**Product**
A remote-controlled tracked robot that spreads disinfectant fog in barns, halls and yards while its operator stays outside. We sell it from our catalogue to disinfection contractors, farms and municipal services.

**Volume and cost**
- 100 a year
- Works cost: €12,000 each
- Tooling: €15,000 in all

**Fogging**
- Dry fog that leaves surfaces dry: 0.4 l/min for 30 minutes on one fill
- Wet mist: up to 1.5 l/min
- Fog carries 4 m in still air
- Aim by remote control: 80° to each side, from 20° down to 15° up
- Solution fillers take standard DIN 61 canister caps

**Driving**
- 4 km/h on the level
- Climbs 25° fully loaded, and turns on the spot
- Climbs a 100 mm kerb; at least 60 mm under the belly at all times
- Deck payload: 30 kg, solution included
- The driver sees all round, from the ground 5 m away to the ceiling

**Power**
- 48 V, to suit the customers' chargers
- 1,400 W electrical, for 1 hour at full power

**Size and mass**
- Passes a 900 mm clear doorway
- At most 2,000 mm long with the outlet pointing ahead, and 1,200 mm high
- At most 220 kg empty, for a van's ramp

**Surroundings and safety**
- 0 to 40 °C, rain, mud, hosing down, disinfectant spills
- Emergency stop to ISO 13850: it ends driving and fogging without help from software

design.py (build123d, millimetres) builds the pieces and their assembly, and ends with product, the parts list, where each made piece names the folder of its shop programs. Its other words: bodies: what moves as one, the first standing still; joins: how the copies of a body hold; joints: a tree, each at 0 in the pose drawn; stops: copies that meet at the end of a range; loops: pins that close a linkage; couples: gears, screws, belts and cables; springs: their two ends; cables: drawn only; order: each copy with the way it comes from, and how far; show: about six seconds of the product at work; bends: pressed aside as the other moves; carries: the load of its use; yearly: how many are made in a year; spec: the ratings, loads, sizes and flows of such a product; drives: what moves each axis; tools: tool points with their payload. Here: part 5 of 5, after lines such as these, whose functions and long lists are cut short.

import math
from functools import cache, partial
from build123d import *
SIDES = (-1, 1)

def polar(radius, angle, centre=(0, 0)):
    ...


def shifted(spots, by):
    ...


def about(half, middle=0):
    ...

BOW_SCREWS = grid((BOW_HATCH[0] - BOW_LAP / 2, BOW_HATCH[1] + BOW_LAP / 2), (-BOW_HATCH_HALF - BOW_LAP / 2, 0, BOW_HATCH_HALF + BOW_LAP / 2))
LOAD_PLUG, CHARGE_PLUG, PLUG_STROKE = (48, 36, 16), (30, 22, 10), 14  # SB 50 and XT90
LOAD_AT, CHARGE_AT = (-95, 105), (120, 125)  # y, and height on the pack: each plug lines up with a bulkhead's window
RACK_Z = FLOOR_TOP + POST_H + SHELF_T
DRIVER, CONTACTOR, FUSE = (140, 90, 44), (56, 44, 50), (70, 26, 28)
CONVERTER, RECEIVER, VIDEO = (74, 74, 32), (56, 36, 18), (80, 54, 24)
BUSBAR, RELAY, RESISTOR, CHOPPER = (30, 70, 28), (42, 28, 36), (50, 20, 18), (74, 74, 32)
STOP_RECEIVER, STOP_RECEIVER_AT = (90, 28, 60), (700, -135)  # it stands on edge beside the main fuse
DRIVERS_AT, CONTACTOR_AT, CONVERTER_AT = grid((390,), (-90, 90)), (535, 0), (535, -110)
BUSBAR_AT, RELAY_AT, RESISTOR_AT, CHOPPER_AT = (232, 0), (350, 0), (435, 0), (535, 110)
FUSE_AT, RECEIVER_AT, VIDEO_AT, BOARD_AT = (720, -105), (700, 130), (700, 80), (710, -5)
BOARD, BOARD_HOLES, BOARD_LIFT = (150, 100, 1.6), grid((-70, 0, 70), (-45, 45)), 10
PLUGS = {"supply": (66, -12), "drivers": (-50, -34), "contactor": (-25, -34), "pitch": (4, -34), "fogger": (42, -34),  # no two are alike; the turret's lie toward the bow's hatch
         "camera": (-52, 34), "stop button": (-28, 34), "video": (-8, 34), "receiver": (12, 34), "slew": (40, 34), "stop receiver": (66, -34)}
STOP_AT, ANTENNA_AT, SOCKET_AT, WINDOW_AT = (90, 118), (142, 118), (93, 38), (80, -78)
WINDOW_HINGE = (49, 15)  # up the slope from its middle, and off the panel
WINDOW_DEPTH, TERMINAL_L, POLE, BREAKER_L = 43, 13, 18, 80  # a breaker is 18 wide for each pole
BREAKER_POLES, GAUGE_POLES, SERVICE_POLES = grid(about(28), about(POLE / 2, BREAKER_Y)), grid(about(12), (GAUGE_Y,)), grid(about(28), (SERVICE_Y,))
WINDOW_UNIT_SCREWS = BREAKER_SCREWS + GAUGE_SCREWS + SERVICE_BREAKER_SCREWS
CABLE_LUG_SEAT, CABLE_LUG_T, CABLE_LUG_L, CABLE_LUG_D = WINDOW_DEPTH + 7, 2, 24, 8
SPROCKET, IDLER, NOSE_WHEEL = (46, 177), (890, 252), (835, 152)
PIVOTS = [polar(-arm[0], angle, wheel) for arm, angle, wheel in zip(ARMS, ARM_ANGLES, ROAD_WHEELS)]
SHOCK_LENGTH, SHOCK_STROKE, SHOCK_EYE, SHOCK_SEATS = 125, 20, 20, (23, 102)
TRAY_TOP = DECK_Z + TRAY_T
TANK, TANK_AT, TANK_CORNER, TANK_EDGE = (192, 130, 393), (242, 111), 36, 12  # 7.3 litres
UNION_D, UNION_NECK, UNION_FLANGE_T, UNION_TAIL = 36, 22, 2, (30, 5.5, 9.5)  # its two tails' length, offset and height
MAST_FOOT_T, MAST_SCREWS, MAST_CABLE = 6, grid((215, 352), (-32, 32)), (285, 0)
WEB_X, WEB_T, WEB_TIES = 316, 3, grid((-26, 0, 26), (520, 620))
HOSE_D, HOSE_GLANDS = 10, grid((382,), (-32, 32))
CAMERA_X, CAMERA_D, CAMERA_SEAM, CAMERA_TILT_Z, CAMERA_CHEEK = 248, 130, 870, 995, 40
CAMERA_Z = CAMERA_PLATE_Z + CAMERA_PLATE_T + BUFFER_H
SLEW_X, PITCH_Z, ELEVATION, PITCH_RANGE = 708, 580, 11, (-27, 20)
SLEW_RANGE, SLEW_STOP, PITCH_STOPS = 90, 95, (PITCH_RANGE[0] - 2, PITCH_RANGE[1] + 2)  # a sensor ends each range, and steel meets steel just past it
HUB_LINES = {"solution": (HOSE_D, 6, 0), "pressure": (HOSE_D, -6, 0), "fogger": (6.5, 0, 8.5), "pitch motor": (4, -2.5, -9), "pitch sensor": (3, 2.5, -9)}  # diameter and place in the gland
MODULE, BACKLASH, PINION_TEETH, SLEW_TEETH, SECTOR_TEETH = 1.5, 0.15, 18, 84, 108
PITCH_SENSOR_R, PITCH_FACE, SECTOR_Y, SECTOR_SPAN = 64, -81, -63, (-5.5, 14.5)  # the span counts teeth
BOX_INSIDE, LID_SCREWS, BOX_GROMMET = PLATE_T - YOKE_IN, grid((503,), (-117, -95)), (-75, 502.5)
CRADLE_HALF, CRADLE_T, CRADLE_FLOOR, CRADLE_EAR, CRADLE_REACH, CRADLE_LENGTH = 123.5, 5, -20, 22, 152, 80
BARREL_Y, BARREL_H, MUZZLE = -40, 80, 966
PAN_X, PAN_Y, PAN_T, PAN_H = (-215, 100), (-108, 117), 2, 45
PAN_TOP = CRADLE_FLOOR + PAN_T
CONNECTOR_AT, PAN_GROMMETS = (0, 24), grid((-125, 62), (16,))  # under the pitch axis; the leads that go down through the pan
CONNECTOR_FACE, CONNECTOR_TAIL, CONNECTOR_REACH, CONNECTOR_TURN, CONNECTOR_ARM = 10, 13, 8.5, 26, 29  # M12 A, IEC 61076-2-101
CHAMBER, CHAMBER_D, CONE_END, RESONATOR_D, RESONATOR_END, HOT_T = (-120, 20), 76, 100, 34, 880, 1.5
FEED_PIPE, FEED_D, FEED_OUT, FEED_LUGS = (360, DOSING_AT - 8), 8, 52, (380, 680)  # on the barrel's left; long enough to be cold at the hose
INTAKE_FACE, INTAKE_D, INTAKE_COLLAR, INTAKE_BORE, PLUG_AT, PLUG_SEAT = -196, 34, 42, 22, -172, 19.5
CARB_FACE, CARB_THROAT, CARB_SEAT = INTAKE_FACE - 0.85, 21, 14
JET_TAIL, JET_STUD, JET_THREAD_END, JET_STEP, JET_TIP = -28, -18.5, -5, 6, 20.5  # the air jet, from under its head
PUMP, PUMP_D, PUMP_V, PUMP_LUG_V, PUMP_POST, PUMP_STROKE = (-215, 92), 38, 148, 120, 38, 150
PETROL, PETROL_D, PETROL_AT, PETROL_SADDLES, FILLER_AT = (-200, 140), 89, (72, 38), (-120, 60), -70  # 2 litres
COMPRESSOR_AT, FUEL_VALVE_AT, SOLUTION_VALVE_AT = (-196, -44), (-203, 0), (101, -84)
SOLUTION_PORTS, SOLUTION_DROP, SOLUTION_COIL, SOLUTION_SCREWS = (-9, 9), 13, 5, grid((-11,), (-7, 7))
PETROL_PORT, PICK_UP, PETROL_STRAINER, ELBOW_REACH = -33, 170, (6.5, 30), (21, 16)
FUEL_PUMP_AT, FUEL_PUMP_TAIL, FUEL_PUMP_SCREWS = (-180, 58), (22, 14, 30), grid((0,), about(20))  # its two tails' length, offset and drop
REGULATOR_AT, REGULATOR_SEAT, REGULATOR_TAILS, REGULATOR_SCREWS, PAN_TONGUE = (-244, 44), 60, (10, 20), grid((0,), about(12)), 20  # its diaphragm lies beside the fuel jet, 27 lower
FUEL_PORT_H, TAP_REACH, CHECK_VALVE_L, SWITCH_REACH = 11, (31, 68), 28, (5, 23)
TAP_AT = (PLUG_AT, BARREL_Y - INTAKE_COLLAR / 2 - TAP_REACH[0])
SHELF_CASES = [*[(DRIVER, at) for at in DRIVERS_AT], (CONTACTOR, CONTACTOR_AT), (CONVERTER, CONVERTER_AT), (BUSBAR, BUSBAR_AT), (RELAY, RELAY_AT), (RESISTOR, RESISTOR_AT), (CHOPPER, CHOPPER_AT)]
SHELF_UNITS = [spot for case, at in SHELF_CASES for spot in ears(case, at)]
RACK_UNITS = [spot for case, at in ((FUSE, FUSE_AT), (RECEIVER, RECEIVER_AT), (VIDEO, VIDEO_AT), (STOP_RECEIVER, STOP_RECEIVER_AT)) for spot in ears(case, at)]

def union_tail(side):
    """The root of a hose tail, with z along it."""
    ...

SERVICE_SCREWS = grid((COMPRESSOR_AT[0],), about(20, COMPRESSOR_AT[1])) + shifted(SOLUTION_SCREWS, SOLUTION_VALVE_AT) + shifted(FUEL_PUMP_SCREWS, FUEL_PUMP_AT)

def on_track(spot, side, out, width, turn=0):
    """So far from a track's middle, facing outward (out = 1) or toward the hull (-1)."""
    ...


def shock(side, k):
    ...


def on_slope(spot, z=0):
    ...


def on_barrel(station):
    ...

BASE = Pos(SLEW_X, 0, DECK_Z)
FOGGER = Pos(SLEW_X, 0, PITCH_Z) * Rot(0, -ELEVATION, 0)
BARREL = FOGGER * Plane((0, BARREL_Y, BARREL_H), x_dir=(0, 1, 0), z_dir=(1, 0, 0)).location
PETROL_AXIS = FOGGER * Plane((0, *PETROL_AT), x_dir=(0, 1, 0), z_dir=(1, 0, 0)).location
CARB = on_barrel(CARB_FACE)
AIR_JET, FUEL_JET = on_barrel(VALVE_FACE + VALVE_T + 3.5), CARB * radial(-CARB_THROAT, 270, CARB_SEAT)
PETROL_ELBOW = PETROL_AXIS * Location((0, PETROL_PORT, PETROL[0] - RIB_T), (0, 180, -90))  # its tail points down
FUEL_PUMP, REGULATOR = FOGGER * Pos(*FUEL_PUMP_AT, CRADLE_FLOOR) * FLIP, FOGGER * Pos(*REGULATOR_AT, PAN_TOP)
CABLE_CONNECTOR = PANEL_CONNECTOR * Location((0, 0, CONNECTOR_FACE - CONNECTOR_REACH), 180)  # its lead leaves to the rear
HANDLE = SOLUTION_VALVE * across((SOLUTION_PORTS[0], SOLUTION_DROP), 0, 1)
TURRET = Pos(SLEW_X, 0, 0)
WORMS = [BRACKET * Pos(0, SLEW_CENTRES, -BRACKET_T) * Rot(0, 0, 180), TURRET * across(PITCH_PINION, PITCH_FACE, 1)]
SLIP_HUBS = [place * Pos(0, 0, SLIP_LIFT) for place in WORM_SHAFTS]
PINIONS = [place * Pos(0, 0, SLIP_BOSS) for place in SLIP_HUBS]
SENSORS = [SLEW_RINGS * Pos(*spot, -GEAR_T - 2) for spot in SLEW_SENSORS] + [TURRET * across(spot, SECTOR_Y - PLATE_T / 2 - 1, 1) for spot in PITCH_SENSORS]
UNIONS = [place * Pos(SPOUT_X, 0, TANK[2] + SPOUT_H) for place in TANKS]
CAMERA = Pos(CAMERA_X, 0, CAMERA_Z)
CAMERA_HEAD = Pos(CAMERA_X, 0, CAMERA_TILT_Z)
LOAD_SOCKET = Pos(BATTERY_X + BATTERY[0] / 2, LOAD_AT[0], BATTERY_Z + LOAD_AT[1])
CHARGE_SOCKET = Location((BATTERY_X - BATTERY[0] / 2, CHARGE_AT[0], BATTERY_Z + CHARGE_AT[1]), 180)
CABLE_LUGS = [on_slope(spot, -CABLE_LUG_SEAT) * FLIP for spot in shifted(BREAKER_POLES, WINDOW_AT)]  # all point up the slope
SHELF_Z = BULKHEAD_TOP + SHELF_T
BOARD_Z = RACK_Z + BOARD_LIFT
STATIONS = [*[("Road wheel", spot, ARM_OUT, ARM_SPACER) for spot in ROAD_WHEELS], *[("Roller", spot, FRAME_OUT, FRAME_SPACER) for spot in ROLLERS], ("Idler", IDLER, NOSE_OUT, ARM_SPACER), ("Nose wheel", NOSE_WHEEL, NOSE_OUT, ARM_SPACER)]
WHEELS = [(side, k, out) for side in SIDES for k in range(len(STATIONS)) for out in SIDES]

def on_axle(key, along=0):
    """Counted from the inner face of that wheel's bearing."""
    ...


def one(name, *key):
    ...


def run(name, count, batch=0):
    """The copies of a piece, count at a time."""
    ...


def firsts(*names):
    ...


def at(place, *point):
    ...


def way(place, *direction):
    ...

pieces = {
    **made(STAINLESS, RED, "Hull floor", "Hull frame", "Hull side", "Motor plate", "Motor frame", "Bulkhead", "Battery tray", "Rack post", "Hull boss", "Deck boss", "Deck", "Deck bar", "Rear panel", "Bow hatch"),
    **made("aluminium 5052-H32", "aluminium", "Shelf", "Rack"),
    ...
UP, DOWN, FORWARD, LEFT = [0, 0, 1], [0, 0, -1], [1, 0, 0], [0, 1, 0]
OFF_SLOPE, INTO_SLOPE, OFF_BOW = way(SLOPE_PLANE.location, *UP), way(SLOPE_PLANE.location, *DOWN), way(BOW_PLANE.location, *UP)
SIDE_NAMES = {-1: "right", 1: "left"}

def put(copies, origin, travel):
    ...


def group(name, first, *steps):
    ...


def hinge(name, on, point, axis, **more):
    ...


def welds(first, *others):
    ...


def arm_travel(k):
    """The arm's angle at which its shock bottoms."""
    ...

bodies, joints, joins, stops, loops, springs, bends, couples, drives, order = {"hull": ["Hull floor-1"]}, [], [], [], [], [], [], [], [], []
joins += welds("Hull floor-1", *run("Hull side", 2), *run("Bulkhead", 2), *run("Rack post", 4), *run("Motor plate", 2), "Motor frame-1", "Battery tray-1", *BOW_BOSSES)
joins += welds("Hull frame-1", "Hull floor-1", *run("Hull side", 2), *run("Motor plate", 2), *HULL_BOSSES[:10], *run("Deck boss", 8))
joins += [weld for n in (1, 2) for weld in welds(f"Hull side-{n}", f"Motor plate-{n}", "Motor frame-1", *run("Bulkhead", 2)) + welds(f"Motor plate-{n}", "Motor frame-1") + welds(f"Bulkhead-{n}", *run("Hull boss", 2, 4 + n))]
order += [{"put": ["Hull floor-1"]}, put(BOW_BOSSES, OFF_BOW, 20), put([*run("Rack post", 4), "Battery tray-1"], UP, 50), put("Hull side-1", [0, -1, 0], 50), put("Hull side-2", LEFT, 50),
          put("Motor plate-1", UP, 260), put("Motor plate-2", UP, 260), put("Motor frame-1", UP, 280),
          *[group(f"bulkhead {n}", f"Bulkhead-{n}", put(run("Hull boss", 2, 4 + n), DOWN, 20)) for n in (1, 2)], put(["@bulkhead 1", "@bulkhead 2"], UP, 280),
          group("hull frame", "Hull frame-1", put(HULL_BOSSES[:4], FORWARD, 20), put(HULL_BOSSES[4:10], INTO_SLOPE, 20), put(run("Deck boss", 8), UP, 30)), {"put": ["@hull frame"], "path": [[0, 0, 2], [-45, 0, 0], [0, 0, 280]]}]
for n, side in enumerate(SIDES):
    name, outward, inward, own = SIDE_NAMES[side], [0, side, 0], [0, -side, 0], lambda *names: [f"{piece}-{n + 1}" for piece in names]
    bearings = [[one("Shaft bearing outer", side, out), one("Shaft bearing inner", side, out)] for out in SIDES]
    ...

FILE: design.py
# Track units
for n, side in enumerate(SIDES):
    name, outward, inward, own = SIDE_NAMES[side], [0, side, 0], [0, -side, 0], lambda *names: [f"{piece}-{n + 1}" for piece in names]
    plates = lambda k, out: one("Long arm" if k < 2 else "Short arm", side, k, out)
    each = lambda piece, *out: [one(piece, side, k, *out) for k in range(3)]
    joins += [weld for tube_copy, flange in zip(run("Mount tube", 2, n), run("Mount flange", 2, n)) for weld in welds(tube_copy, flange, *own("Inner frame plate"))]
    for k in range(3):
        arm, damper, stroke = f"{name} arm {k + 1}", f"{name} shock {k + 1}", f"{name} shock rod {k + 1}"
        body, piston, buffer = (one(piece, side, k) for piece in ("Shock body", "Shock rod", "Shock buffer"))
        bodies[arm] = [*[copy for out in SIDES for copy in (plates(k, out), one("Arm bush", side, k, out), one("Lower shock bolt", side, k, out))], *[one(piece, side, k) for piece in ("Arm axle", "Lower shock pin", "Lower sleeve")]]
        bodies[damper], bodies[stroke] = [body, one("Shock spring", side, k)], [piston, buffer]
        bends.append([buffer, body])
        joints += [hinge(arm, "hull", at(on_track(PIVOTS[k], side, 1, 0)), LEFT, range=[0, arm_travel(k)]), hinge(damper, "hull", at(shock(side, k), 0, 0, SHOCK_LENGTH), LEFT),
                   {"name": stroke, "type": "slide", "on": damper, "moves": stroke, "at": at(shock(side, k)), "axis": way(shock(side, k), *UP), "range": [0, SHOCK_STROKE]}]
        loops.append({"between": [stroke, arm], "at": at(shock(side, k)), "axis": LEFT})
        stops += [{"joint": arm, "at": end, "between": [piston, body]} for end in (0, arm_travel(k))]
        springs.append({"copy": one("Shock spring", side, k), "from": [stroke, at(shock(side, k), 0, 0, SHOCK_SEATS[0])], "to": [damper, at(shock(side, k), 0, 0, SHOCK_SEATS[1])]})
        joins += [[plates(k, out), one("Arm bush", side, k, out), "press"] for out in SIDES]
        order += [group(f"{arm} {face}", plates(k, out), put(one("Arm bush", side, k, out), [0, -side * out, 0], 20)) for out, face in zip(SIDES, ("inner", "outer"))]
    wheel_steps = {out: [] for out in SIDES}
    for key in [key for key in WHEELS if key[0] == side]:
        _, k, out = key
        kind, carrier, origin = STATIONS[k][0], f"{name} arm {k + 1}" if k < 3 else "hull", [0, side * out, 0]
        rim, outer, inner, clip, nut = (one(piece, *key) for piece in (kind, "Wheel bearing outer", "Wheel bearing inner", "Wheel circlip", "Axle nut"))
        spacer, joint = one("Arm spacer" if kind != "Roller" else "Frame spacer" if out > 0 else "Inner spacer", *key), rim.lower().replace("-", " ")
        bodies[joint] = [rim, outer, clip]
        bodies[carrier] += [inner, spacer, nut]
        joints.append(hinge(joint, carrier, at(on_axle(key)), LEFT))
        couples.append({"follows": joint, "drive": f"{name} drive", "between": [rim, *own("Sprocket")], "belt": f"Track-{n + 1}"})
        joins += [[rim, outer, "press"], [clip, rim, "snap"]]
        order.append(group(joint, rim, put([outer, inner], [0, -side * out, 0], 40), put(clip, [0, -side * out, 0], 30)))
        wheel_steps[out] += [put(spacer, origin, 60), put(f"@{joint}", origin, 50), put(nut, origin, 25)]
    joins += welds(*own("Idler axle", "Tension cam"))
    bolts = lambda out: [*each("Lower shock bolt", out), *each("Upper shock bolt", out), one("Block bolt", side, out), one("Cam block bolt", side, out)]
    order += [group(f"{name} tensioner", own("Idler axle"), put(own("Tension cam"), outward, 100)),
              group(f"{name} track unit", own("Inner frame plate"), put(run("Mount tube", 2, n), inward, 20), put(run("Mount flange", 2, n), inward, 20),
                    *[put(f"@{name} arm {k + 1} inner", outward, 20) for k in range(3)], put(each("Pivot pin"), outward, 30), put(each("Pivot bolt", -1), inward, 90),
                    put(one("Nose plate", side, -1), outward, 90), put(run("Tension block", 2, n), outward, 90), put(each("Lower shock pin") + each("Upper shock pin"), outward, 90), put(bolts(-1), inward, 90),
                    put(each("Arm axle") + run("Wheel axle", 2, n) + run("Roller axle", 2, n), outward, 150), put(f"@{name} tensioner", outward, 150), *wheel_steps[-1],
                    *[put([one(piece, side, k) for piece in ("Shock body", "Shock rod", "Shock spring", "Shock buffer")], outward, 120) for k in range(3)],
                    put(each("Lower sleeve") + each("Upper sleeve"), outward, 100), *[put(f"@{name} arm {k + 1} outer", outward, 70) for k in range(3)],
                    put(one("Nose plate", side, 1), outward, 70), put(own("Frame plate"), outward, 70), put(each("Pivot bolt", 1) + bolts(1), outward, 80)),
              put(f"@{name} track unit", outward, 200), *[{"put": run("Mount screw", 2, 4 * n + k), "path": [[0, -side * 55, 0], [(k % 2 - 0.5) * 24, 0, 0], [0, 0, 160]]} for k in range(4)],
              group(f"{name} track", f"@{name} sprocket", {"put": own("Track"), "in_place": "wound"}), put(f"@{name} track", outward, 200),
              put(own("Hub washer"), outward, 70), put(own("Shaft screw"), outward, 90), *wheel_steps[1]]

# Electrics and rear panel
bodies["stop button"], bodies["window"] = ["Stop head-1"], firsts("Window lid", "Window latch")

joints.append(hinge("window", "hull", at(on_slope(WINDOW_AT), WINDOW_HINGE[0], 0, WINDOW_HINGE[1]), LEFT, range=[0, 100], holds_by="hand"))  # its own latch snaps it shut
joints.append({"name": "stop button", "type": "slide", "on": "hull", "moves": "stop button", "at": at(on_slope(STOP_AT)), "axis": INTO_SLOPE, "range": [0, 5]})
joins += [["Battery pad-1", "Battery tray-1", "glue"], ["Battery pad-2", "Shelf-1", "glue"], ["Edge strip-1", "Motor frame-1", "clamp"], *[[copy, "Battery-1", "press"] for copy in firsts("Load plug", "Charge plug")]]
order += [put("Edge strip-1", UP, 30), put("Battery pad-1", UP, 280), put("Battery-1", UP, 280), {"put": ["Load plug-1"], "path": [[90, 0, 0], [0, 0, 170]]}, {"put": ["Charge plug-1"], "path": [[-PLUG_STROKE - 2, 0, 0], [0, 0, 150]]},
          group("shelf", "Shelf-1", put([*run("Motor driver", 2), *firsts("Contactor", "Converter", "Minus busbar", "Stop relay", "Precharge resistor", "Braking chopper")], UP, 20),
                put(run("Shelf unit screw", len(SHELF_UNITS)), UP, 60), put("Battery pad-2", DOWN, 20)),
          put("@shelf", UP, 90), put(run("Shelf screw", 4), UP, 80),
          group("rack", "Rack-1", put(firsts("Main fuse", "Receiver", "Video transmitter", "Stop receiver"), UP, 20), put(run("Rack unit screw", len(RACK_UNITS)), UP, 50), put(run("Board standoff", 6), UP, 50), put("Control board-1", UP, 40), put(run("Board screw", 6), UP, 40)),
          put("@rack", UP, 260), put(run("Rack screw", 4), UP, 260),
          group("window box", "Window frame-1", put(firsts("Breaker", "Charge gauge", "Service breaker"), OFF_SLOPE, 70), put(run("Breaker screw", len(WINDOW_UNIT_SCREWS)), INTO_SLOPE, 20), put(firsts("Window lid", "Window latch"), OFF_SLOPE, 30)),
          group("rear panel", "Rear panel-1", put("@window box", OFF_SLOPE, 70), put(run("Window screw", 4), INTO_SLOPE, 30), put(run("Cable lug", 4), INTO_SLOPE, 20), put(run("Terminal bolt", 4), INTO_SLOPE, 20),
                put(firsts("Stop body", "Stop head"), OFF_SLOPE, 30), put("Stop nut-1", INTO_SLOPE, 30), put("Stop contacts-1", INTO_SLOPE, 20), put("Charging socket-1", OFF_SLOPE, 40), put("Socket nut-1", INTO_SLOPE, 40),
                put(firsts("Antenna base", "Antenna whip"), OFF_SLOPE, 30), put("Antenna nut-1", INTO_SLOPE, 30)),
          put("@rear panel", OFF_SLOPE, 120), put([*run("Panel screw", 3), "Panel bolt-1"], [-1, 0, 0], 30), put(run("Panel screw", 7)[3:] + run("Panel bolt", 3)[1:], OFF_SLOPE, 30)]

# Deck, tanks and camera
bodies["camera pan"], bodies["camera tilt"] = ["Camera yoke-1"], firsts("Camera ball", "Camera window")
joints += [hinge("camera pan", "hull", at(CAMERA), UP), hinge("camera tilt", "camera pan", at(CAMERA_HEAD), [0, -1, 0], range=[-15, 90])]
drives += [{"joint": "camera pan", "by": firsts("Camera base", "Camera yoke"), "rated": 1, "peak": 1.5, "speed": 60}, {"joint": "camera tilt", "by": firsts("Camera yoke", "Camera ball"), "rated": 0.5, "peak": 0.8, "speed": 40}]
joins += [weld for plate in run("Mast plate", 2) for weld in welds(plate, *firsts("Mast foot", "Mast top", "Mast rod", "Mast lug", "Mast web"))] + welds(*firsts("Mast web", "Mast foot", "Mast lug"))
joins += welds("Deck-1", *run("Deck bar", 2)) + [["Tank nest-1", "Tray-1", "glue"], *[[tank, "Tray-1", "rests"] for tank in run("Tank", 2)]]
joins += [weld for n in (1, 2) for weld in welds(f"Tank-{n}", f"Tank neck-{n}", f"Tank spout-{n}")]  # spin welds
joins += [[f"Tank strainer-{n}", f"Tank union-{n}", "press"] for n in (1, 2)]  # pushed on, and pulled off to be rinsed
order += [put("Deck gasket-1", UP, 20), group("deck", "Deck-1", put(run("Deck bar", 2), DOWN, 20), put(["Deck gland-1", *run("Hose gland", 2)], UP, 20), put(["Gland nut-1", *run("Hose gland nut", 2)], DOWN, 20)),
          put("@deck", UP, 20), put("Tray-1", UP, 40), put(run("Tray screw", 4), UP, 80), put("Tank nest-1", UP, 80),
          group("mast", "Mast foot-1", put(run("Mast plate", 2), UP, 20), put("Mast web-1", FORWARD, 20), put("Mast lug-1", FORWARD, 40), put("Mast top-1", UP, 20), put("Mast rod-1", LEFT, 100)), put("@mast", UP, 80),
          *[{"put": run("Mast screw", 2, n), "path": [[0, 0, 90], [end * 120, 0, 0]]} for n, end in enumerate(SIDES)],
          *[group(f"tank {n}", f"Tank-{n}", put([f"Tank neck-{n}", f"Tank spout-{n}"], UP, 30)) for n in (1, 2)], put(["@tank 1", "@tank 2"], UP, 450),
          {"put": ["Tank bar-1"], "path": [[0, 0, 14], [90, 0, 0]]}, put(run("Tank bar screw", 2), UP, 30),
          *[{"put": [f"Tank union-{n}", f"Union nut-{n}", f"Tank strainer-{n}"], "path": [[0, 0, 100], [0, UNION_TAIL[1], 0], [0, 0, 330]]} for n in (1, 2)], put(run("Tank cap", 2), UP, 40),
          put("Camera plate-1", UP, 20), put(run("Camera plate screw", 4), UP, 20), put(run("Camera buffer", 4), UP, 20),
          put(firsts("Camera foot", "Camera base", "Camera yoke", "Camera ball", "Camera window"), UP, 40), put(run("Camera screw", 4), UP, 260)]

# Slew and pitch
FOG_UP, FOG_DOWN, AHEAD, BEHIND = way(FOGGER, *UP), way(FOGGER, *DOWN), way(BARREL, *UP), way(BARREL, *DOWN)
set_screws = lambda n: [put(copy, way(SLIP_HUBS[n], *heading), 20) for copy, heading in zip(run("Slip hub screw", 2, n), (FORWARD, LEFT))]
WORM_UNITS = [[f"{piece}-{n}" for piece in ("Worm gearbox", "Worm motor", "Worm shaft")] for n in (1, 2)]
ENGINE = firsts("Rear rib", "Intake", "Chamber back", "Chamber", "Cone", "Resonator", "Spider", "Outer jacket", "Inner jacket", "Jacket step", "Cooling tube", "Front rib", "Engine saddle", "Drum guard", "Pump post", "Guard ring", "Barrel guard")
STUDS, PAN_RUBBERS = run("Stop stud", 3), [*run("Pan grommet", 2), "Hose grommet-1"]
bodies["slew"] = [*firsts("Yoke foot", "Slew hub", "Slew seal", "Slew inner ring", "Slew gear", "Right upright", "Left upright", "Trunnion bush", "Floating bush", "Slew gland", "Slew gland nut"),
                  *firsts("Pitch box", "Box wall", "Pitch plate", "Box lid", "Box grommet", "Pinion guard"), *STUDS[1:], *run("Yoke screw", 8), *run("Gear screw", 8), *WORM_UNITS[1][:2], *run("Worm screw", 2, 2), "Pinion pin-2",
                  *[copy for piece in ("Gusset", "Box screw", "Lid screw", "Guard screw") for copy in run(piece, 2)], *run("Position sensor", 5)[2:], *run("Sensor nut", 5)[2:]]
bodies["pitch"] = [*firsts("Cradle", "Sector", "Strap", "Pan", "Compressor", "Fuel valve", "Solution valve", "Petrol shell", "Petrol back", "Petrol front", "Filler neck", "Filler cap", "Dosing nozzle", "Spark plug", "Pressure tap", "Carburettor gasket",
                           "Carburettor", "Fuel jet", "Needle", "Needle nut", "Knob nut", "Needle knob", "Valve plate", "Diaphragm", "Valve support", "Diaphragm nut", "Air cover", "Ignition", "Pump barrel",
                           "Air jet", "Petrol elbow", "Petrol strainer", "Fuel pump", "Fuel filter", "Fuel regulator", "Flame check valve", "Flame switch", "Feed pipe", "Hose grommet",
                           "Fogger socket", "Fogger socket nut", "Fogger plug"), *ENGINE, *run("Foot boss", 8),
                   *[copy for piece in ("Trunnion", "Trunnion nut", "Pan grommet", "Petrol saddle", "Port boss", "Pipe lug", "Carburettor bolt", "Cover screw", "Ignition screw", "Pump screw") for copy in run(piece, 2)],
                   *[copy for piece in ("Strap bolt", "Pan screw", "Fuel valve screw", "Valve screw") for copy in run(piece, 4)], *run("Service screw", len(SERVICE_SCREWS)), *run("Foot screw", 8)]
bodies["pump"], bodies["dosing"] = ["Pump plunger-1"], ["Valve handle-1"]
joints += [hinge("slew", "hull", at(BASE), UP, range=list(about(SLEW_STOP))), hinge("pitch", "slew", at(FOGGER), [0, -1, 0], range=[end - ELEVATION for end in PITCH_STOPS]),
           {"name": "pump", "type": "slide", "on": "pitch", "moves": "pump", "at": at(BARREL, 0, PUMP_V, PUMP[1]), "axis": AHEAD, "range": [0, PUMP_STROKE], "holds_by": "hand"},
           hinge("dosing", "pitch", at(HANDLE), LEFT, holds_by=firsts("Valve handle", "Solution valve"))]  # its gland holds the setting; the needle's own thread is not drawn
stops += [{"joint": "slew", "at": -side * SLEW_STOP, "between": [stud, STUDS[0]]} for side, stud in zip(SIDES, STUDS[1:])]
stops += [{"joint": "pitch", "at": end - ELEVATION, "between": firsts("Cradle", "Left upright")} for end in PITCH_STOPS]
for n, (axis, on, gear, count, turning) in enumerate((("slew", "hull", "Slew gear-1", SLEW_TEETH, UP), ("pitch", "slew", "Sector-1", SECTOR_TEETH, [0, -1, 0]))):
    ratio = count / PINION_TEETH
    bodies[f"{axis} pinion"] = [*[f"{piece}-{n + 1}" for piece in ("Worm shaft", "Slip hub", "Pinion", "Slip washer", "Slip spring")], *run("Slip hub screw", 2, n), *run("Slip nut", 2, n)]
    joints.append(hinge(f"{axis} pinion", on, at(PINIONS[n]), turning))
    couples.append({"follows": f"{axis} pinion", "drive": axis, "ratio": -ratio, "between": [f"Pinion-{n + 1}", gear]})
    drives.append({"joint": axis, "by": WORM_UNITS[n][::2], "rated": round(3.5 * ratio * 0.96, 1), "peak": round(5 * ratio * 0.96), "speed": round(48 / ratio), "brake": True})
joins += [weld for n, (plate, bush) in enumerate((firsts("Right upright", "Trunnion bush"), firsts("Left upright", "Floating bush"))) for weld in (*welds(plate, "Yoke foot-1", f"Gusset-{n + 1}"), [f"Gusset-{n + 1}", "Yoke foot-1", "weld"], [plate, bush, "press"])]
joins += welds("Cradle-1", "Sector-1") + welds(*firsts("Pitch box", "Pitch plate", "Box wall")) + welds("Slew base-1", STUDS[0]) + welds("Yoke foot-1", *STUDS[1:])
joins += [[grommet, "Pan-1", "snap"] for grommet in PAN_RUBBERS] + [["Box grommet-1", "Pitch plate-1", "snap"], ["Slew seal-1", "Slew hub-1", "press"]]
joins += [["Pinion pin-1", "Slew base-1", "press"], ["Pinion pin-2", "Pinion guard-1", "press"]]
order += [group("yoke", "Yoke foot-1", put(STUDS[1:], DOWN, 20), put(run("Gusset", 2), UP, 20), put("Right upright-1", [0, -1, 0], 30), put("Left upright-1", LEFT, 30), put("Trunnion bush-1", LEFT, 30), put("Floating bush-1", [0, -1, 0], 30),
                put("Slew gland-1", UP, 40), put("Slew gland nut-1", DOWN, 20)),
          *[group(f"slip hub {n}", f"Slip hub-{n}", *[put(copy, way(place, *UP), 30) for copy in (f"Pinion-{n}", f"Slip washer-{n}", f"Slip spring-{n}", *run("Slip nut", 2, n - 1))]) for n, place in enumerate(SLIP_HUBS, 1)],
          group("slew drive", "Slew bracket-1", put(WORM_UNITS[0], DOWN, 30), put(run("Worm screw", 4), UP, 30), put("@slip hub 1", UP, 30), *set_screws(0), put(run("Position sensor", 2), DOWN, 30), put(run("Sensor nut", 2), DOWN, 40)),
          group("pitch drive", "Pitch box-1", put("Box wall-1", [0, -1, 0], 20), put("Pitch plate-1", LEFT, 20), put("Box grommet-1", LEFT, 20), {"put": WORM_UNITS[1], "path": [[0, -16, 0], [0, 0, -60]]},
                put(run("Worm screw", 2, 2), LEFT, 30), put("@slip hub 2", LEFT, 40), *set_screws(1), put(run("Position sensor", 5)[2:], LEFT, 60), put(run("Sensor nut", 5)[2:], LEFT, 40),
                put("Box lid-1", DOWN, 60), put(run("Lid screw", 2), [-1, 0, 0], 20)),
          group("turret", "Slew base-1", put(STUDS[0], UP, 20), put("Pinion pin-1", DOWN, 20), put(firsts("Slew outer ring", "Slew inner ring"), DOWN, 20), put(run("Slew ring screw", 8), DOWN, 30), put("Slew gear-1", DOWN, 20), put(run("Gear screw", 8), DOWN, 30),
                put(run("Bracket post", 4), DOWN, 40), put("@slew drive", DOWN, 45), put(run("Bracket screw", 4), DOWN, 50), put("Slew hub-1", UP, 30), put("Slew seal-1", UP, 20), put("@yoke", UP, 20), put(run("Yoke screw", 8), UP, 40),
                {"put": ["@pitch drive"], "path": [[0, 20, 0], [-120, 0, 0]]}, put(run("Box screw", 2), [0, -1, 0], 30)),
          put("@turret", UP, 90), put(run("Base screw", 4), UP, 30),
          group("pan", "Pan-1", put(PAN_RUBBERS, FOG_UP, 20), put("Fogger socket-1", FOG_UP, 30), put("Fogger socket nut-1", FOG_DOWN, 20), put("Fuel valve-1", FOG_UP, 60), put(firsts("Fuel filter", "Fuel regulator"), FOG_UP, 60),
                put(run("Fuel valve screw", 4), FOG_DOWN, 20), put(firsts("Compressor", "Fuel pump"), FOG_DOWN, 20), put(firsts("Solution valve", "Valve handle"), FOG_DOWN, 20), put(run("Service screw", len(SERVICE_SCREWS)), FOG_UP, 60)),
          group("cradle", "Cradle-1", put("Sector-1", FOG_DOWN, 20), put("@pan", FOG_UP, 80), put(run("Pan screw", 4), FOG_UP, 60)), put("@cradle", FOG_UP, 120),
          put("Trunnion-1", [0, -1, 0], 50), put("Trunnion-2", LEFT, 50), put("Trunnion nut-1", LEFT, 20), put("Trunnion nut-2", [0, -1, 0], 20),
          group("pinion guard", "Pinion guard-1", put("Pinion pin-2", [0, -1, 0], 45)), put("@pinion guard", LEFT, 50), put(run("Guard screw", 2), LEFT, 55), put("Fogger plug-1", FOG_DOWN, 30)]

# Fogger: TIG seams throughout
joins += [[f"{a}-1", f"{b}-1", "weld"] for a, b in (
    ("Rear rib", "Intake"), ("Intake", "Chamber back"), ("Chamber back", "Chamber"), ("Chamber", "Cone"), ("Cone", "Resonator"), ("Resonator", "Port boss"), ("Resonator", "Spider"), ("Rear rib", "Outer jacket"),
    ("Inner jacket", "Jacket step"), ("Jacket step", "Cooling tube"), ("Cooling tube", "Front rib"), ("Front rib", "Outer jacket"), ("Outer jacket", "Engine saddle"), ("Drum guard", "Rear rib"), ("Drum guard", "Front rib"),
    ("Drum guard", "Pump post"), ("Barrel guard", "Guard ring"), ("Barrel guard", "Front rib"))]
joins += welds("Petrol shell-1", *firsts("Petrol back", "Petrol front", "Filler neck"), *run("Petrol saddle", 2)) + welds("Petrol back-1", "Port boss-2") + welds("Barrel guard-1", *run("Pipe lug", 2))
joins += [["Feed pipe-1", "Dosing nozzle-1", "crimp"]]  # by the elbow's cutting ring
joins += [["Petrol strainer-1", "Petrol elbow-1", "press"]]
joins += [weld for n, foot in enumerate(("Rear rib-1", "Engine saddle-1", *run("Petrol saddle", 2))) for weld in welds(foot, *run("Foot boss", 2, n))]
order += [group("liner", "Cooling tube-1", put("Jacket step-1", BEHIND, 20), put("Inner jacket-1", BEHIND, 20), put("Front rib-1", AHEAD, 730)),
          group("valve", "Valve plate-1", put("Diaphragm-1", AHEAD, 20), put("Valve support-1", AHEAD, 20), put("Air jet-1", AHEAD, 40), put("Diaphragm nut-1", BEHIND, 30)),
          group("carburettor", "Carburettor-1", put("Fuel jet-1", FOG_DOWN, 50), put("Needle nut-1", FOG_UP, 40), put("Needle-1", FOG_UP, 100), put("Knob nut-1", FOG_UP, 30), put("Needle knob-1", FOG_UP, 30),
                put("@valve", BEHIND, 40), put(run("Valve screw", 4), BEHIND, 30)),
          *[group(f"foot {n + 1}", foot, put(run("Foot boss", 2, n), FOG_UP, 8)) for n, foot in enumerate(("Rear rib-1", "Engine saddle-1", *run("Petrol saddle", 2)))],
          group("barrel guard", "Barrel guard-1", put("Guard ring-1", AHEAD, 20), put(run("Pipe lug", 2), LEFT, 20)),
          group("engine", "@foot 1", put("Intake-1", BEHIND, 50), put("Chamber back-1", AHEAD, 20), put("Chamber-1", AHEAD, 20), put("Cone-1", AHEAD, 20), put("Resonator-1", AHEAD, 20), put("Port boss-1", LEFT, 30), put("Spider-1", AHEAD, 40),
                put("Outer jacket-1", AHEAD, 1050), put("@liner", AHEAD, 1050), put("@foot 2", FOG_DOWN, 50), put("Drum guard-1", AHEAD, 1130), put("Pump post-1", FOG_UP, 20), put("@barrel guard", AHEAD, 730),
                put("Feed pipe-1", AHEAD, 620), {**put("Dosing nozzle-1", LEFT, 40), "aside": {"Feed pipe-1": [20 * k for k in BEHIND]}},
                put("Flame check valve-1", LEFT, 60), put("Flame switch-1", LEFT, 40), put("Spark plug-1", FOG_UP, 130), put("Pressure tap-1", [0, -1, 0], 60),
                put("Ignition-1", BEHIND, 60), put(run("Ignition screw", 2), AHEAD, 30), put("Carburettor gasket-1", BEHIND, 20), put("@carburettor", BEHIND, 20),
                {"put": ["Carburettor bolt-1"], "path": [[17 * k for k in BEHIND], [0, 60, 0]]}, {"put": ["Carburettor bolt-2"], "path": [[17 * k for k in BEHIND], [0, -60, 0]]},
                put("Air cover-1", BEHIND, 90), put(run("Cover screw", 2), BEHIND, 40)),
          group("petrol tank", "Petrol shell-1", put("Petrol back-1", BEHIND, 20), put("Petrol front-1", AHEAD, 20), put("Filler neck-1", FOG_UP, 20), put(["@foot 3", "@foot 4"], FOG_DOWN, 40),
                put("Port boss-2", BEHIND, 20), put(firsts("Petrol elbow", "Petrol strainer"), BEHIND, PICK_UP + 40), put("Filler cap-1", FOG_UP, 20)),
          put("@petrol tank", FOG_UP, 80), put("@engine", FOG_UP, 160), put(run("Foot screw", 8), FOG_DOWN, 20),
          put("Strap-1", FOG_UP, 200), put(run("Strap bolt", 4), FOG_UP, 150), put(firsts("Pump barrel", "Pump plunger"), FOG_UP, 40), put(run("Pump screw", 2), BEHIND, 20),
          put("Hatch gasket-1", OFF_BOW, 20), put("Bow hatch-1", OFF_BOW, 20), put(run("Hatch screw", len(BOW_SCREWS)), OFF_BOW, 20)]  # last, when every lead is plugged in and tried


def cable(d, colour, *route):
    """Straight runs with rounded corners. A body's name holds for the points after it."""
    body, points = "hull", []
    for item in route:
        if isinstance(item, str):
            body = item
        else:
            points.append((body, Vector(*item)))
    ways = [(b - a).normalized() for (_, a), (_, b) in zip(points, points[1:])]
    through = [(*points[0], ways[0])]
    for (body, corner), before, after in zip(points[1:], ways, ways[1:]):
        reach = 3.5 * d * math.tan(math.radians(before.get_angle(after)) / 2)
        through += [(body, corner - before * reach, before), (body, corner + after * reach, after)] if reach > 0.05 else [(body, corner, after)]
    through.append((*points[-1], ways[-1]))
    return {"d": d, "finish": f"{colour} rubber", "through": [[body, [round(v, 2) for v in point], [round(v, 4) for v in heading]] for body, point, heading in through]}


def terminal(case, spot, floor, end, y=0, drop=6, out=0):
    return (spot[0] + end * (case[0] / 2 + out), spot[1] + y, floor + case[2] - drop)


def lead(case, spot, floor, end, y=0, drop=6, out=24):
    """A terminal on a unit's rear (-1) or front (1) end, and the first corner before it."""
    return [terminal(case, spot, floor, end, y, drop, reach) for reach in (0, out)]


def plug(name, height, along=0):
    x, y = shifted([PLUGS[name]], BOARD_AT)[0]
    return [(x + along, y, BOARD_Z + BOARD[2]), (x + along, y, height)]


def behind_panel(spot, depth, out=26):
    return [at(on_slope(spot, -depth - reach)) for reach in (0, out)]


def stud(spot, out=16):
    return behind_panel(shifted([spot], WINDOW_AT)[0], WINDOW_DEPTH + TERMINAL_L, out)


def fog(*points):
    return [at(FOGGER, *point) for point in points]


def up_the_hub(name, low, high):
    """From one corner to the next. It twists in the free length under the gland."""
    _, x, y = HUB_LINES[name]
    return [(SLEW_X + x, y, low), (SLEW_X + x, y, 320), "slew", (SLEW_X + x, y, 350), (SLEW_X + x, y, high)]


def into_box(x, z):
    """Through the grommet, so far off its middle."""
    return [at(TURRET, BOX_GROMMET[0] + x, y, BOX_GROMMET[1] + z) for y in (-50, PITCH_FACE - 6)]


def from_socket(k, level, *points):
    """One of the fogger's own leads, from the solder ends of its socket."""
    spot = polar(3.5, 60 * k, CONNECTOR_AT)
    return cable(3, "black", "pitch", *fog((*spot, PAN_TOP + CONNECTOR_TAIL), (*spot, level), *points))


def tail(n, side, out=37):
    return [at(UNIONS[n] * union_tail(side), 0, 0, UNION_TAIL[0] + reach) for reach in (0, out)]


def long_hose(n, name, low, high):
    """From a tank's outer tail down the mast's web, through the deck, along the shelf and up the slew hub."""
    side, (x, y), web = SIDES[n], HOSE_GLANDS[n], WEB_X + WEB_T + HOSE_D / 2 + 1
    start, corner = tail(n, side)
    return [start, corner, (*corner[:2], 730), (web, side * 13, 655), (web, side * 13, 490), (x, y, 425), (x, y, HOSE_Z), (636, y, HOSE_Z), (636, y, low), *up_the_hub(name, low, high)]


MINUS_OUT, PLUS_OUT, MINUS_IN, PLUS_IN = ([at(place, CABLE_LUG_L + out, 0, CABLE_LUG_D / 2 - 0.5) for out in (0, 13)] for place in CABLE_LUGS)
LOAD_MINUS, LOAD_PLUS = ([at(LOAD_SOCKET, LOAD_PLUG[0] + out, y, 0) for out in (0, 52)] for y in about(8))
PORT_Z, COMPRESSOR_Z, SOLUTION_Z, HOSE_Z = PAN_TOP + FUEL_PORT_H, CRADLE_FLOOR - 19, CRADLE_FLOOR - SOLUTION_DROP, SHELF_Z + 17
SWITCH_Y = BARREL_Y + INTAKE_COLLAR / 2 + CHECK_VALVE_L + sum(SWITCH_REACH) / 2
SOLUTION_IN, SOLUTION_OUT = (SOLUTION_VALVE_AT[0] + x for x in SOLUTION_PORTS)
driver = lambda n, *where, **more: lead(DRIVER, DRIVERS_AT[n], SHELF_Z, *where, **more)
contactor, converter, busbar, relay, resistor, chopper = (partial(lead, case, spot, SHELF_Z) for case, spot in SHELF_CASES[2:])
fuse, video = partial(lead, FUSE, FUSE_AT, RACK_Z), partial(lead, VIDEO, VIDEO_AT, RACK_Z)
pump_tail = lambda side: at(FUEL_PUMP, -FUEL_PUMP_TAIL[0], side * FUEL_PUMP_TAIL[1], FUEL_PUMP_TAIL[2])

# Rails
#   48 V, wired for 80 A, though each driver is set to draw at most 620 W: battery, 80 A fuse, two-pole 63 A breaker; from there the plus by the contactor, and the minus by the busbar, with a lead of its own from each to each 40 A driver; 10 mm2 cores.
#     The braking chopper lies across the drivers' side of the contactor: it holds what the motors give back under 57 V when the battery is cut off. The charger has its own 2.5 mm2 pair to the battery's 20 A charging fuse.
#   48 V, 6 A: the service breaker, behind the main one, feeds converter, charge gauge and both contacts of the stop relay.
#   12 V, 15 A: converter to the control board (10 A fuse), by 2 x 0.75 mm2. It takes 7.9 A with all loads on. 5 V, 0.5 A: regulator on the board, for its controller and the receiver.
#   Switched 12 V: through the stop receiver's contacts and then the stop button, for the coils of contactor and stop relay, the drivers' enable, the slew and pitch bridges, and all of the fogger.
#   Each thin lead that takes 12 V from the board has its own slow fuse there: 1.5 A for each of the fogger's five loads, the contactor's coil, the transmitter and the limit sensors, 2.5 A for the camera.
# Loads and inputs
#   Drive motors, 16 A rated and 32 A peak: their driver, by 3 x 4 mm2. Hall sensors: the driver's Hall input, by 5 cores.
#   Spring brakes, 0.4 A, by 2 cores: their plus comes from the stop relay's first contact, never from the drivers' side of the contactor, and the driver switches their minus.
#   Drivers: speed, direction and enable from the board, by 4 cores each. Contactor, by 4 cores: its coil, 0.35 A, from a switch on the board, and its mirror contact to an input.
#   Stop button, 4 x 0.75 mm2: one contact makes the switched 12 V, the other tells the controller. The stop relay's coil, 0.08 A, hangs on the button's own terminals by 2 x 0.75 mm2.
#     Stop receiver, 0.1 A, by 4 x 0.75 mm2: supply, minus, the line on to the button, and a report to the controller. Its contacts open at the transmitter's stop button, or when the signal is lost.
#     Pressed, whatever the controller does: the enable falls, the contactor opens, the brakes close and the fogger goes out.
#     Released: the relay's second contact charges the drivers' 2 mF through 22 ohm, 2.2 A at most. Half a second later the controller closes the contactor, if the mirror contact shows that it had opened.
#   Slew and pitch motors, 1.2 A, limited to 2.4 A: a bridge each on the board, by 2 cores. Four inductive limit sensors, one for each end of each axis: an input each, by 4 cores an axis.
#     A sensor sees steel inside the range, so a broken lead reads as its limit, and the controller only drives away from it.
#     A third sensor on the pitch axis, by a fifth core, sees steel while the barrel is level or lower. The controller drives the tracks only then.
#   Ignition 0.8 A, compressor 0.7 A, fuel pump 0.5 A, fuel valve 0.35 A, solution valve 0.5 A: a low-side switch each. They and the flame switch have 2 cores each in one lead through the slew hub, which plugs in under the pan.
#   Flame switch: an input. Behind its check valve it reads the crests of the pulses, 0.25 bar, and opens 0.1 s after the last one.
#     When it opens, or its lead breaks, the controller stops the fuel pump and shuts both valves; it opens the solution valve only after 10 s of flame.
#   Camera with its two steppers, 1.25 A: supply and RS-485 from the board's MAX485, and its video back, by one cable up the mast. Transmitter: supply and that video by 4 cores. Receiver: 3 cores. These two and the stop receiver share one antenna.
# No plug fits another's socket on the board: receiver 3 poles, video 4, contactor 5, camera 6, slew 7, drivers 8, pitch 9, fogger 12, and in a larger size supply 2, stop button 4 and stop receiver 6.
# Cables are tied every 150 mm and hoses clipped on their tails; ties, clips, small ring terminals and the board's plugs are not drawn
cables = [
    cable(6, "red", *LOAD_PLUS, *fuse(-1, out=30)[::-1]),
    cable(6, "red", *fuse(1, out=30), (785, -166, 270), (700, -166, 342), (250, -166, 342), (190, PLUS_IN[1][1], 330), *PLUS_IN[::-1]),
    cable(6, "black", *LOAD_MINUS, (640, -188, 260), (640, -188, 325), (240, -188, 325), (180, MINUS_IN[1][1], 306), *MINUS_IN[::-1]),
    cable(6, "red", *PLUS_OUT, (150, PLUS_OUT[1][1], 264), (185, -14, 350), terminal(CONTACTOR, CONTACTOR_AT, SHELF_Z, -1, -14)),
    cable(6, "black", *MINUS_OUT, (165, MINUS_OUT[1][1], 264), *busbar(-1, -14, 12, 32)[::-1]),
    *[cable(6, "black", *busbar(1, side * 26, 6, 18), *driver(n, -1, -side * 37, 22, 18)[::-1]) for n, side in enumerate(SIDES)],
    *[cable(6, "red", *contactor(1, side * 12), *driver(n, 1, -side * 28, out=127)[::-1]) for n, side in enumerate(SIDES)],
    cable(4, "red", *contactor(1, 16, 44, 30), *chopper(1, -22, 26, 21)[::-1]),
    cable(4, "black", *busbar(-1, 28, 8, 32), (185, 142, 326), terminal(CHOPPER, CHOPPER_AT, SHELF_Z, -1, 32, 12)),
    cable(3, "red", *stud(BREAKER_POLES[1], 22), *stud(SERVICE_POLES[0], 22)[::-1]),
    cable(4, "red", *stud(SERVICE_POLES[1], 12), (170, -38, 272), (240, -142, 316), terminal(CONVERTER, CONVERTER_AT, SHELF_Z, -1, -32, 22)),
    cable(4, "black", *busbar(-1, -28, 4, 22), (195, -85, 352), (235, -142, 356), (290, -142, 330), terminal(CONVERTER, CONVERTER_AT, SHELF_Z, -1, -32, 8)),
    cable(3, "black", *stud(BREAKER_POLES[0], 12), *stud(GAUGE_POLES[0], 12)[::-1]),
    cable(3, "red", *stud(SERVICE_POLES[1], 12), *stud(GAUGE_POLES[1], 12)[::-1]),
    cable(3, "red", *stud(SERVICE_POLES[1], 12), (150, -20, 290), (190, -7, 340), *relay(-1, -7, 4, 30)[::-1]),
    cable(5, "grey", *behind_panel(shifted([STOP_AT], (0, -12))[0], 47, 16), (150, 60, 275), (190, 9, 339), (270, 9, 339), *relay(-1, 9, 16, 30)[::-1]),
    *[cable(3, "red", *relay(-1, side * 8, 30, 26), *driver(n, -1, -side * 26, 38, 17)[::-1]) for n, side in enumerate(SIDES)],
    cable(3, "red", terminal(RELAY, RELAY_AT, SHELF_Z, 1, 0, 21), terminal(RESISTOR, RESISTOR_AT, SHELF_Z, -1, 0, 3)),
    cable(3, "red", *resistor(1, -6.5, 12, 22), (482, -42, 312), (582, -42, 312), *contactor(1, -16, 44, 19)[::-1]),
    cable(7, "black", *behind_panel(SOCKET_AT, 24, 34), (160, SOCKET_AT[1], 266), (215, CHARGE_AT[0], 250), *[at(CHARGE_SOCKET, CHARGE_PLUG[0] + out, 0, 0) for out in (55, 0)]),
    cable(5, "black", *converter(1, -10, out=60), (700, -70, 205), *plug("supply", 205)[::-1]),
    *[cable(d, "black", *driver(n, -1, side * y, drop, 320 - x), (x, DRIVERS_AT[n][1] + side * y, SPROCKET[1] + top)) for n, side in enumerate(SIDES) for d, x, y, drop, top in ((8, 215, 2, 12, 43), (5, 232, -10, 22, 43), (4, 256, -20, 29, 42))],
    *[cable(4, "grey", *driver(n, 1, side * 10, out=162), (622, side * 60 - 5, 205), *plug("drivers", 180, 5 * side)[::-1]) for n, side in enumerate(SIDES)],
    cable(4, "grey", *contactor(1, 0, 30, 58), (621, 0, 300), (660, -5, 190), *plug("contactor", 178)[::-1]),
    cable(6, "grey", *behind_panel(STOP_AT, 47, 14), (160, STOP_AT[1], 265), (240, 165, 314), (660, 165, 314), *plug("stop button", 200)[::-1]),
    cable(5, "black", *behind_panel(ANTENNA_AT, 16), (160, ANTENNA_AT[1], 340), (200, 155, 340), (640, 155, 340), (640, 80, 220), *video(-1, out=20)[::-1]),
    cable(3, "black", *video(-1, 18, out=14), *lead(RECEIVER, RECEIVER_AT, RACK_Z, -1, out=26)[::-1]),
    cable(3, "black", *video(-1, -18, out=30), *lead(STOP_RECEIVER, STOP_RECEIVER_AT, RACK_Z, -1, drop=42, out=25)[::-1]),
    cable(6, "grey", *lead(STOP_RECEIVER, STOP_RECEIVER_AT, RACK_Z, 1), *plug("stop receiver", 193)[::-1]),
    cable(7, "black", (CAMERA_X, 0, CAMERA_Z - 24), (CAMERA_X, 0, 760), (*MAST_CABLE, 690), (*MAST_CABLE, 339), (320, 20, 339), (440, 20, 339), (490, 50, 337), (634, 50, 337), (634, 50, 215), *plug("camera", 180)[::-1]),
    cable(4, "grey", *video(1, out=18), (758, VIDEO_AT[1], 185), *plug("video", 185)[::-1]),
    cable(3, "grey", *lead(RECEIVER, RECEIVER_AT, RACK_Z, 1, out=47), (775, RECEIVER_AT[1], 200), (775, 60, 175), *plug("receiver", 175)[::-1]),
    cable(4, "black", *plug("slew", 225, 6), at(WORMS[0], -97, 10.4, -60), at(WORMS[0], -97, 10.4, -18)),
    *[cable(3, "grey", *plug("slew", 230, along), at(sensor, 0, 0, -70), at(sensor, 0, 0, -30)) for sensor, along in zip(SENSORS[:2], (0, -6))],
    cable(4, "black", *plug("pitch", 200, -6), *up_the_hub("pitch motor", 285, 445), *into_box(-1.2, -1.5), at(WORMS[1], -96, -10.6, -15.5)),
    cable(3, "grey", *plug("pitch", 200, 6), *up_the_hub("pitch sensor", 285, 448), *into_box(1.4, 1.8), at(SENSORS[2], -66, 4, -44), at(SENSORS[4], 0, 0, -48), at(SENSORS[4], 0, 0, -30)),
    *[cable(3, "grey", "slew", *[at(SENSORS[n], 0, 0, z) for n, z in ((a, -30), (a, -44), (b, -44), (b, -30))]) for a, b in ((4, 2), (2, 3))],
    cable(6.5, "black", *plug("fogger", 185), (745, 25, 215), *up_the_hub("fogger", 275, 456), (SLEW_X - 75, 30, 462), "pitch", *[at(CABLE_CONNECTOR, CONNECTOR_ARM + out, 0, CONNECTOR_TURN) for out in (55, 0)]),
    from_socket(2, 12, (-40, 26, 12), (-188, 22, 12), (-188, 22, 172), (-166, -20, 172), (-166, -48, 172)),  # ignition
    from_socket(1, 16, (-40, SWITCH_Y - 2, 17), (PLUG_AT, SWITCH_Y - 2, 17), (PLUG_AT, SWITCH_Y - 2, BARREL_H - 11)),  # flame switch
    from_socket(5, 12, (-40, 8, 12), (-165, 6, 8), (-178, 0, 8), (FUEL_VALVE_AT[0] + 10.5, 0, 8)),
    from_socket(4, 7, (PAN_GROMMETS[0][0], 13, 4), (PAN_GROMMETS[0][0], 13, COMPRESSOR_Z), (-160, COMPRESSOR_AT[1], COMPRESSOR_Z), (COMPRESSOR_AT[0] + 14, COMPRESSOR_AT[1], COMPRESSOR_Z)),
    from_socket(3, 7, (PAN_GROMMETS[0][0], 19, 4), (PAN_GROMMETS[0][0], 19, -42), (-145, FUEL_PUMP_AT[1], -42), (FUEL_PUMP_AT[0] + 16, FUEL_PUMP_AT[1], -42)),
    from_socket(0, 7, (*PAN_GROMMETS[1], 7), (*PAN_GROMMETS[1], -50), *[(SOLUTION_VALVE_AT[0] + SOLUTION_COIL, SOLUTION_VALVE_AT[1] + y, -60) for y in (60, 12)]),
    cable(5, "black", "pitch", *fog((-190, -48, 166), (-190, -8, 166), (PLUG_AT, -8, 135), (PLUG_AT, BARREL_Y + 7.5, 135))),  # spark lead

    # Petrol: vented tank, strainer, pump, filter, regulator, valve, jet. The regulator opens only to suction, so neither the tank's warmth nor its level reaches the jet, and the lift stays between 12 and 34 mm at any aim.
    # Moving air draws it: the starting air (hand pump, compressor, air jet), then the venturi, 2.5 litres an hour through the needle's 0.5 mm2.
    # While it starts, the controller opens the fuel valve for a tenth of the time, which gives the 10 litres a minute of starting air a mixture of about 6 to 1.
    cable(6, "black", "pitch", *[at(PETROL_ELBOW, reach, 0, ELBOW_REACH[0]) for reach in (ELBOW_REACH[1], PETROL_AT[1] + PETROL_PORT - CRADLE_FLOOR + FUEL_PUMP_TAIL[2])], pump_tail(-1)),
    cable(6, "black", "pitch", pump_tail(1), *[at(REGULATOR, 0, 0, -drop) for drop in (PAN_T + FUEL_PUMP_TAIL[2], REGULATOR_TAILS[0])]),
    cable(6, "black", "pitch", at(REGULATOR, REGULATOR_TAILS[1], 0, FUEL_PORT_H), *fog(*[(FUEL_VALVE_AT[0], y, PORT_Z) for y in (REGULATOR_AT[1], 18)])),
    cable(6, "black", "pitch", *fog((FUEL_VALVE_AT[0], -18, PORT_Z), (FUEL_VALVE_AT[0], BARREL_Y, PORT_Z)), at(FUEL_JET, 0, 0, 32), at(FUEL_JET, 0, 0, 16)),
    cable(6, "grey", "pitch", *[at(BARREL, 0, PUMP_V, PUMP[0] - out) for out in (0, 30)], *fog((-245, 13, 195), (-245, 13, COMPRESSOR_Z), *[(COMPRESSOR_AT[0], COMPRESSOR_AT[1] + y, COMPRESSOR_Z) for y in (57, 30)])),
    cable(7, "black", "pitch", *fog(*[(COMPRESSOR_AT[0], COMPRESSOR_AT[1] - y, COMPRESSOR_Z) for y in (30, 56)], (-297, COMPRESSOR_AT[1] - 56, COMPRESSOR_Z)), at(AIR_JET, 0, 0, JET_TAIL - 26), at(AIR_JET, 0, 0, JET_TAIL)),
    # Solution: the engine's pressure empties the left tank into the right one, and that through its strainer, the valve and the feed pipe to the dosing nozzle.
    # The two long hoses, braided and good for 10 bar, have no joint inside the hull. They cross the slew on its axis, where 300 mm hang free to twist, and above the gland each has a bow for the whole pitch
    cable(HOSE_D, "white", *long_hose(1, "pressure", 232, 515), "pitch", *fog((-115, 0, -130), (*TAP_AT, -130), (*TAP_AT, BARREL_H - TAP_REACH[1]))),
    cable(HOSE_D, "white", *tail(1, -1, 28), *tail(0, 1, 28)[::-1]),
    cable(HOSE_D, "white", *long_hose(0, "solution", 215, 462), "pitch", (SLEW_X + 75, 45, 490), *fog((SOLUTION_IN, -5, SOLUTION_Z), (SOLUTION_IN, SOLUTION_VALVE_AT[1] + 25, SOLUTION_Z))),
    cable(HOSE_D, "black", "pitch", *fog(*[(SOLUTION_OUT, y, SOLUTION_Z) for y in (SOLUTION_VALVE_AT[1] + 25, 8)], (250, 36, 20)), *[at(BARREL, FEED_OUT, 0, FEED_PIPE[0] - out) for out in (45, 0)]),
]

product = {
    "name": "Tracked fogging robot",
    "yearly": 100,
    "pieces": pieces, "bodies": bodies, "joins": joins, "joints": joints, "stops": stops, "loops": loops, "springs": springs, "bends": bends, "couples": couples, "drives": drives, "cables": cables, "order": order,
    "tools": [{"on": "Cooling tube-1", "at": at(on_barrel(MUZZLE)), "payload_kg": 0}, {"on": "Petrol shell-1", "at": at(PETROL_AXIS, 0, 0, sum(PETROL) / 2), "payload_kg": 1.5},
              {"on": "Tray-1", "at": [TANK_AT[0], 0, TRAY_TOP + TANK[2] / 2], "payload_kg": 30}],
    "carries": [{"on": ["Tray-1"], "newtons": 300}],
    "show": [{"move": {"pitch": -ELEVATION}, "seconds": 1},  # the tracks drive only while the barrel is level or lower
             {"move": {"right drive": 360, "left drive": 360, "camera pan": 60}, "seconds": 1.5},
             {"move": {"slew": 70, "pitch": 9, "camera tilt": 45}, "seconds": 1.5},
             {"move": {"slew": -70, "pitch": -25, "camera pan": -70, "camera tilt": -10}, "seconds": 2},
             {"move": {"slew": 0, "pitch": -ELEVATION, "camera pan": 0, "camera tilt": 0, "right drive": 540, "left drive": 180}, "seconds": 1.5},
             {"move": {"pitch": 0}, "seconds": 1}],
    "spec": {"size": [1700, 760, 1060], "grams": 192000, "volts": 48, "watts": 1400, "run_hours": 1,  # at full power, with the battery aged and cold
             "flows": [{"of": "air", "bar": 0.4, "in": at(CARB, 0, 0, -CARB_THROAT), "out": at(on_barrel(RESONATOR_END - 5)), "bore": 12}]},
}
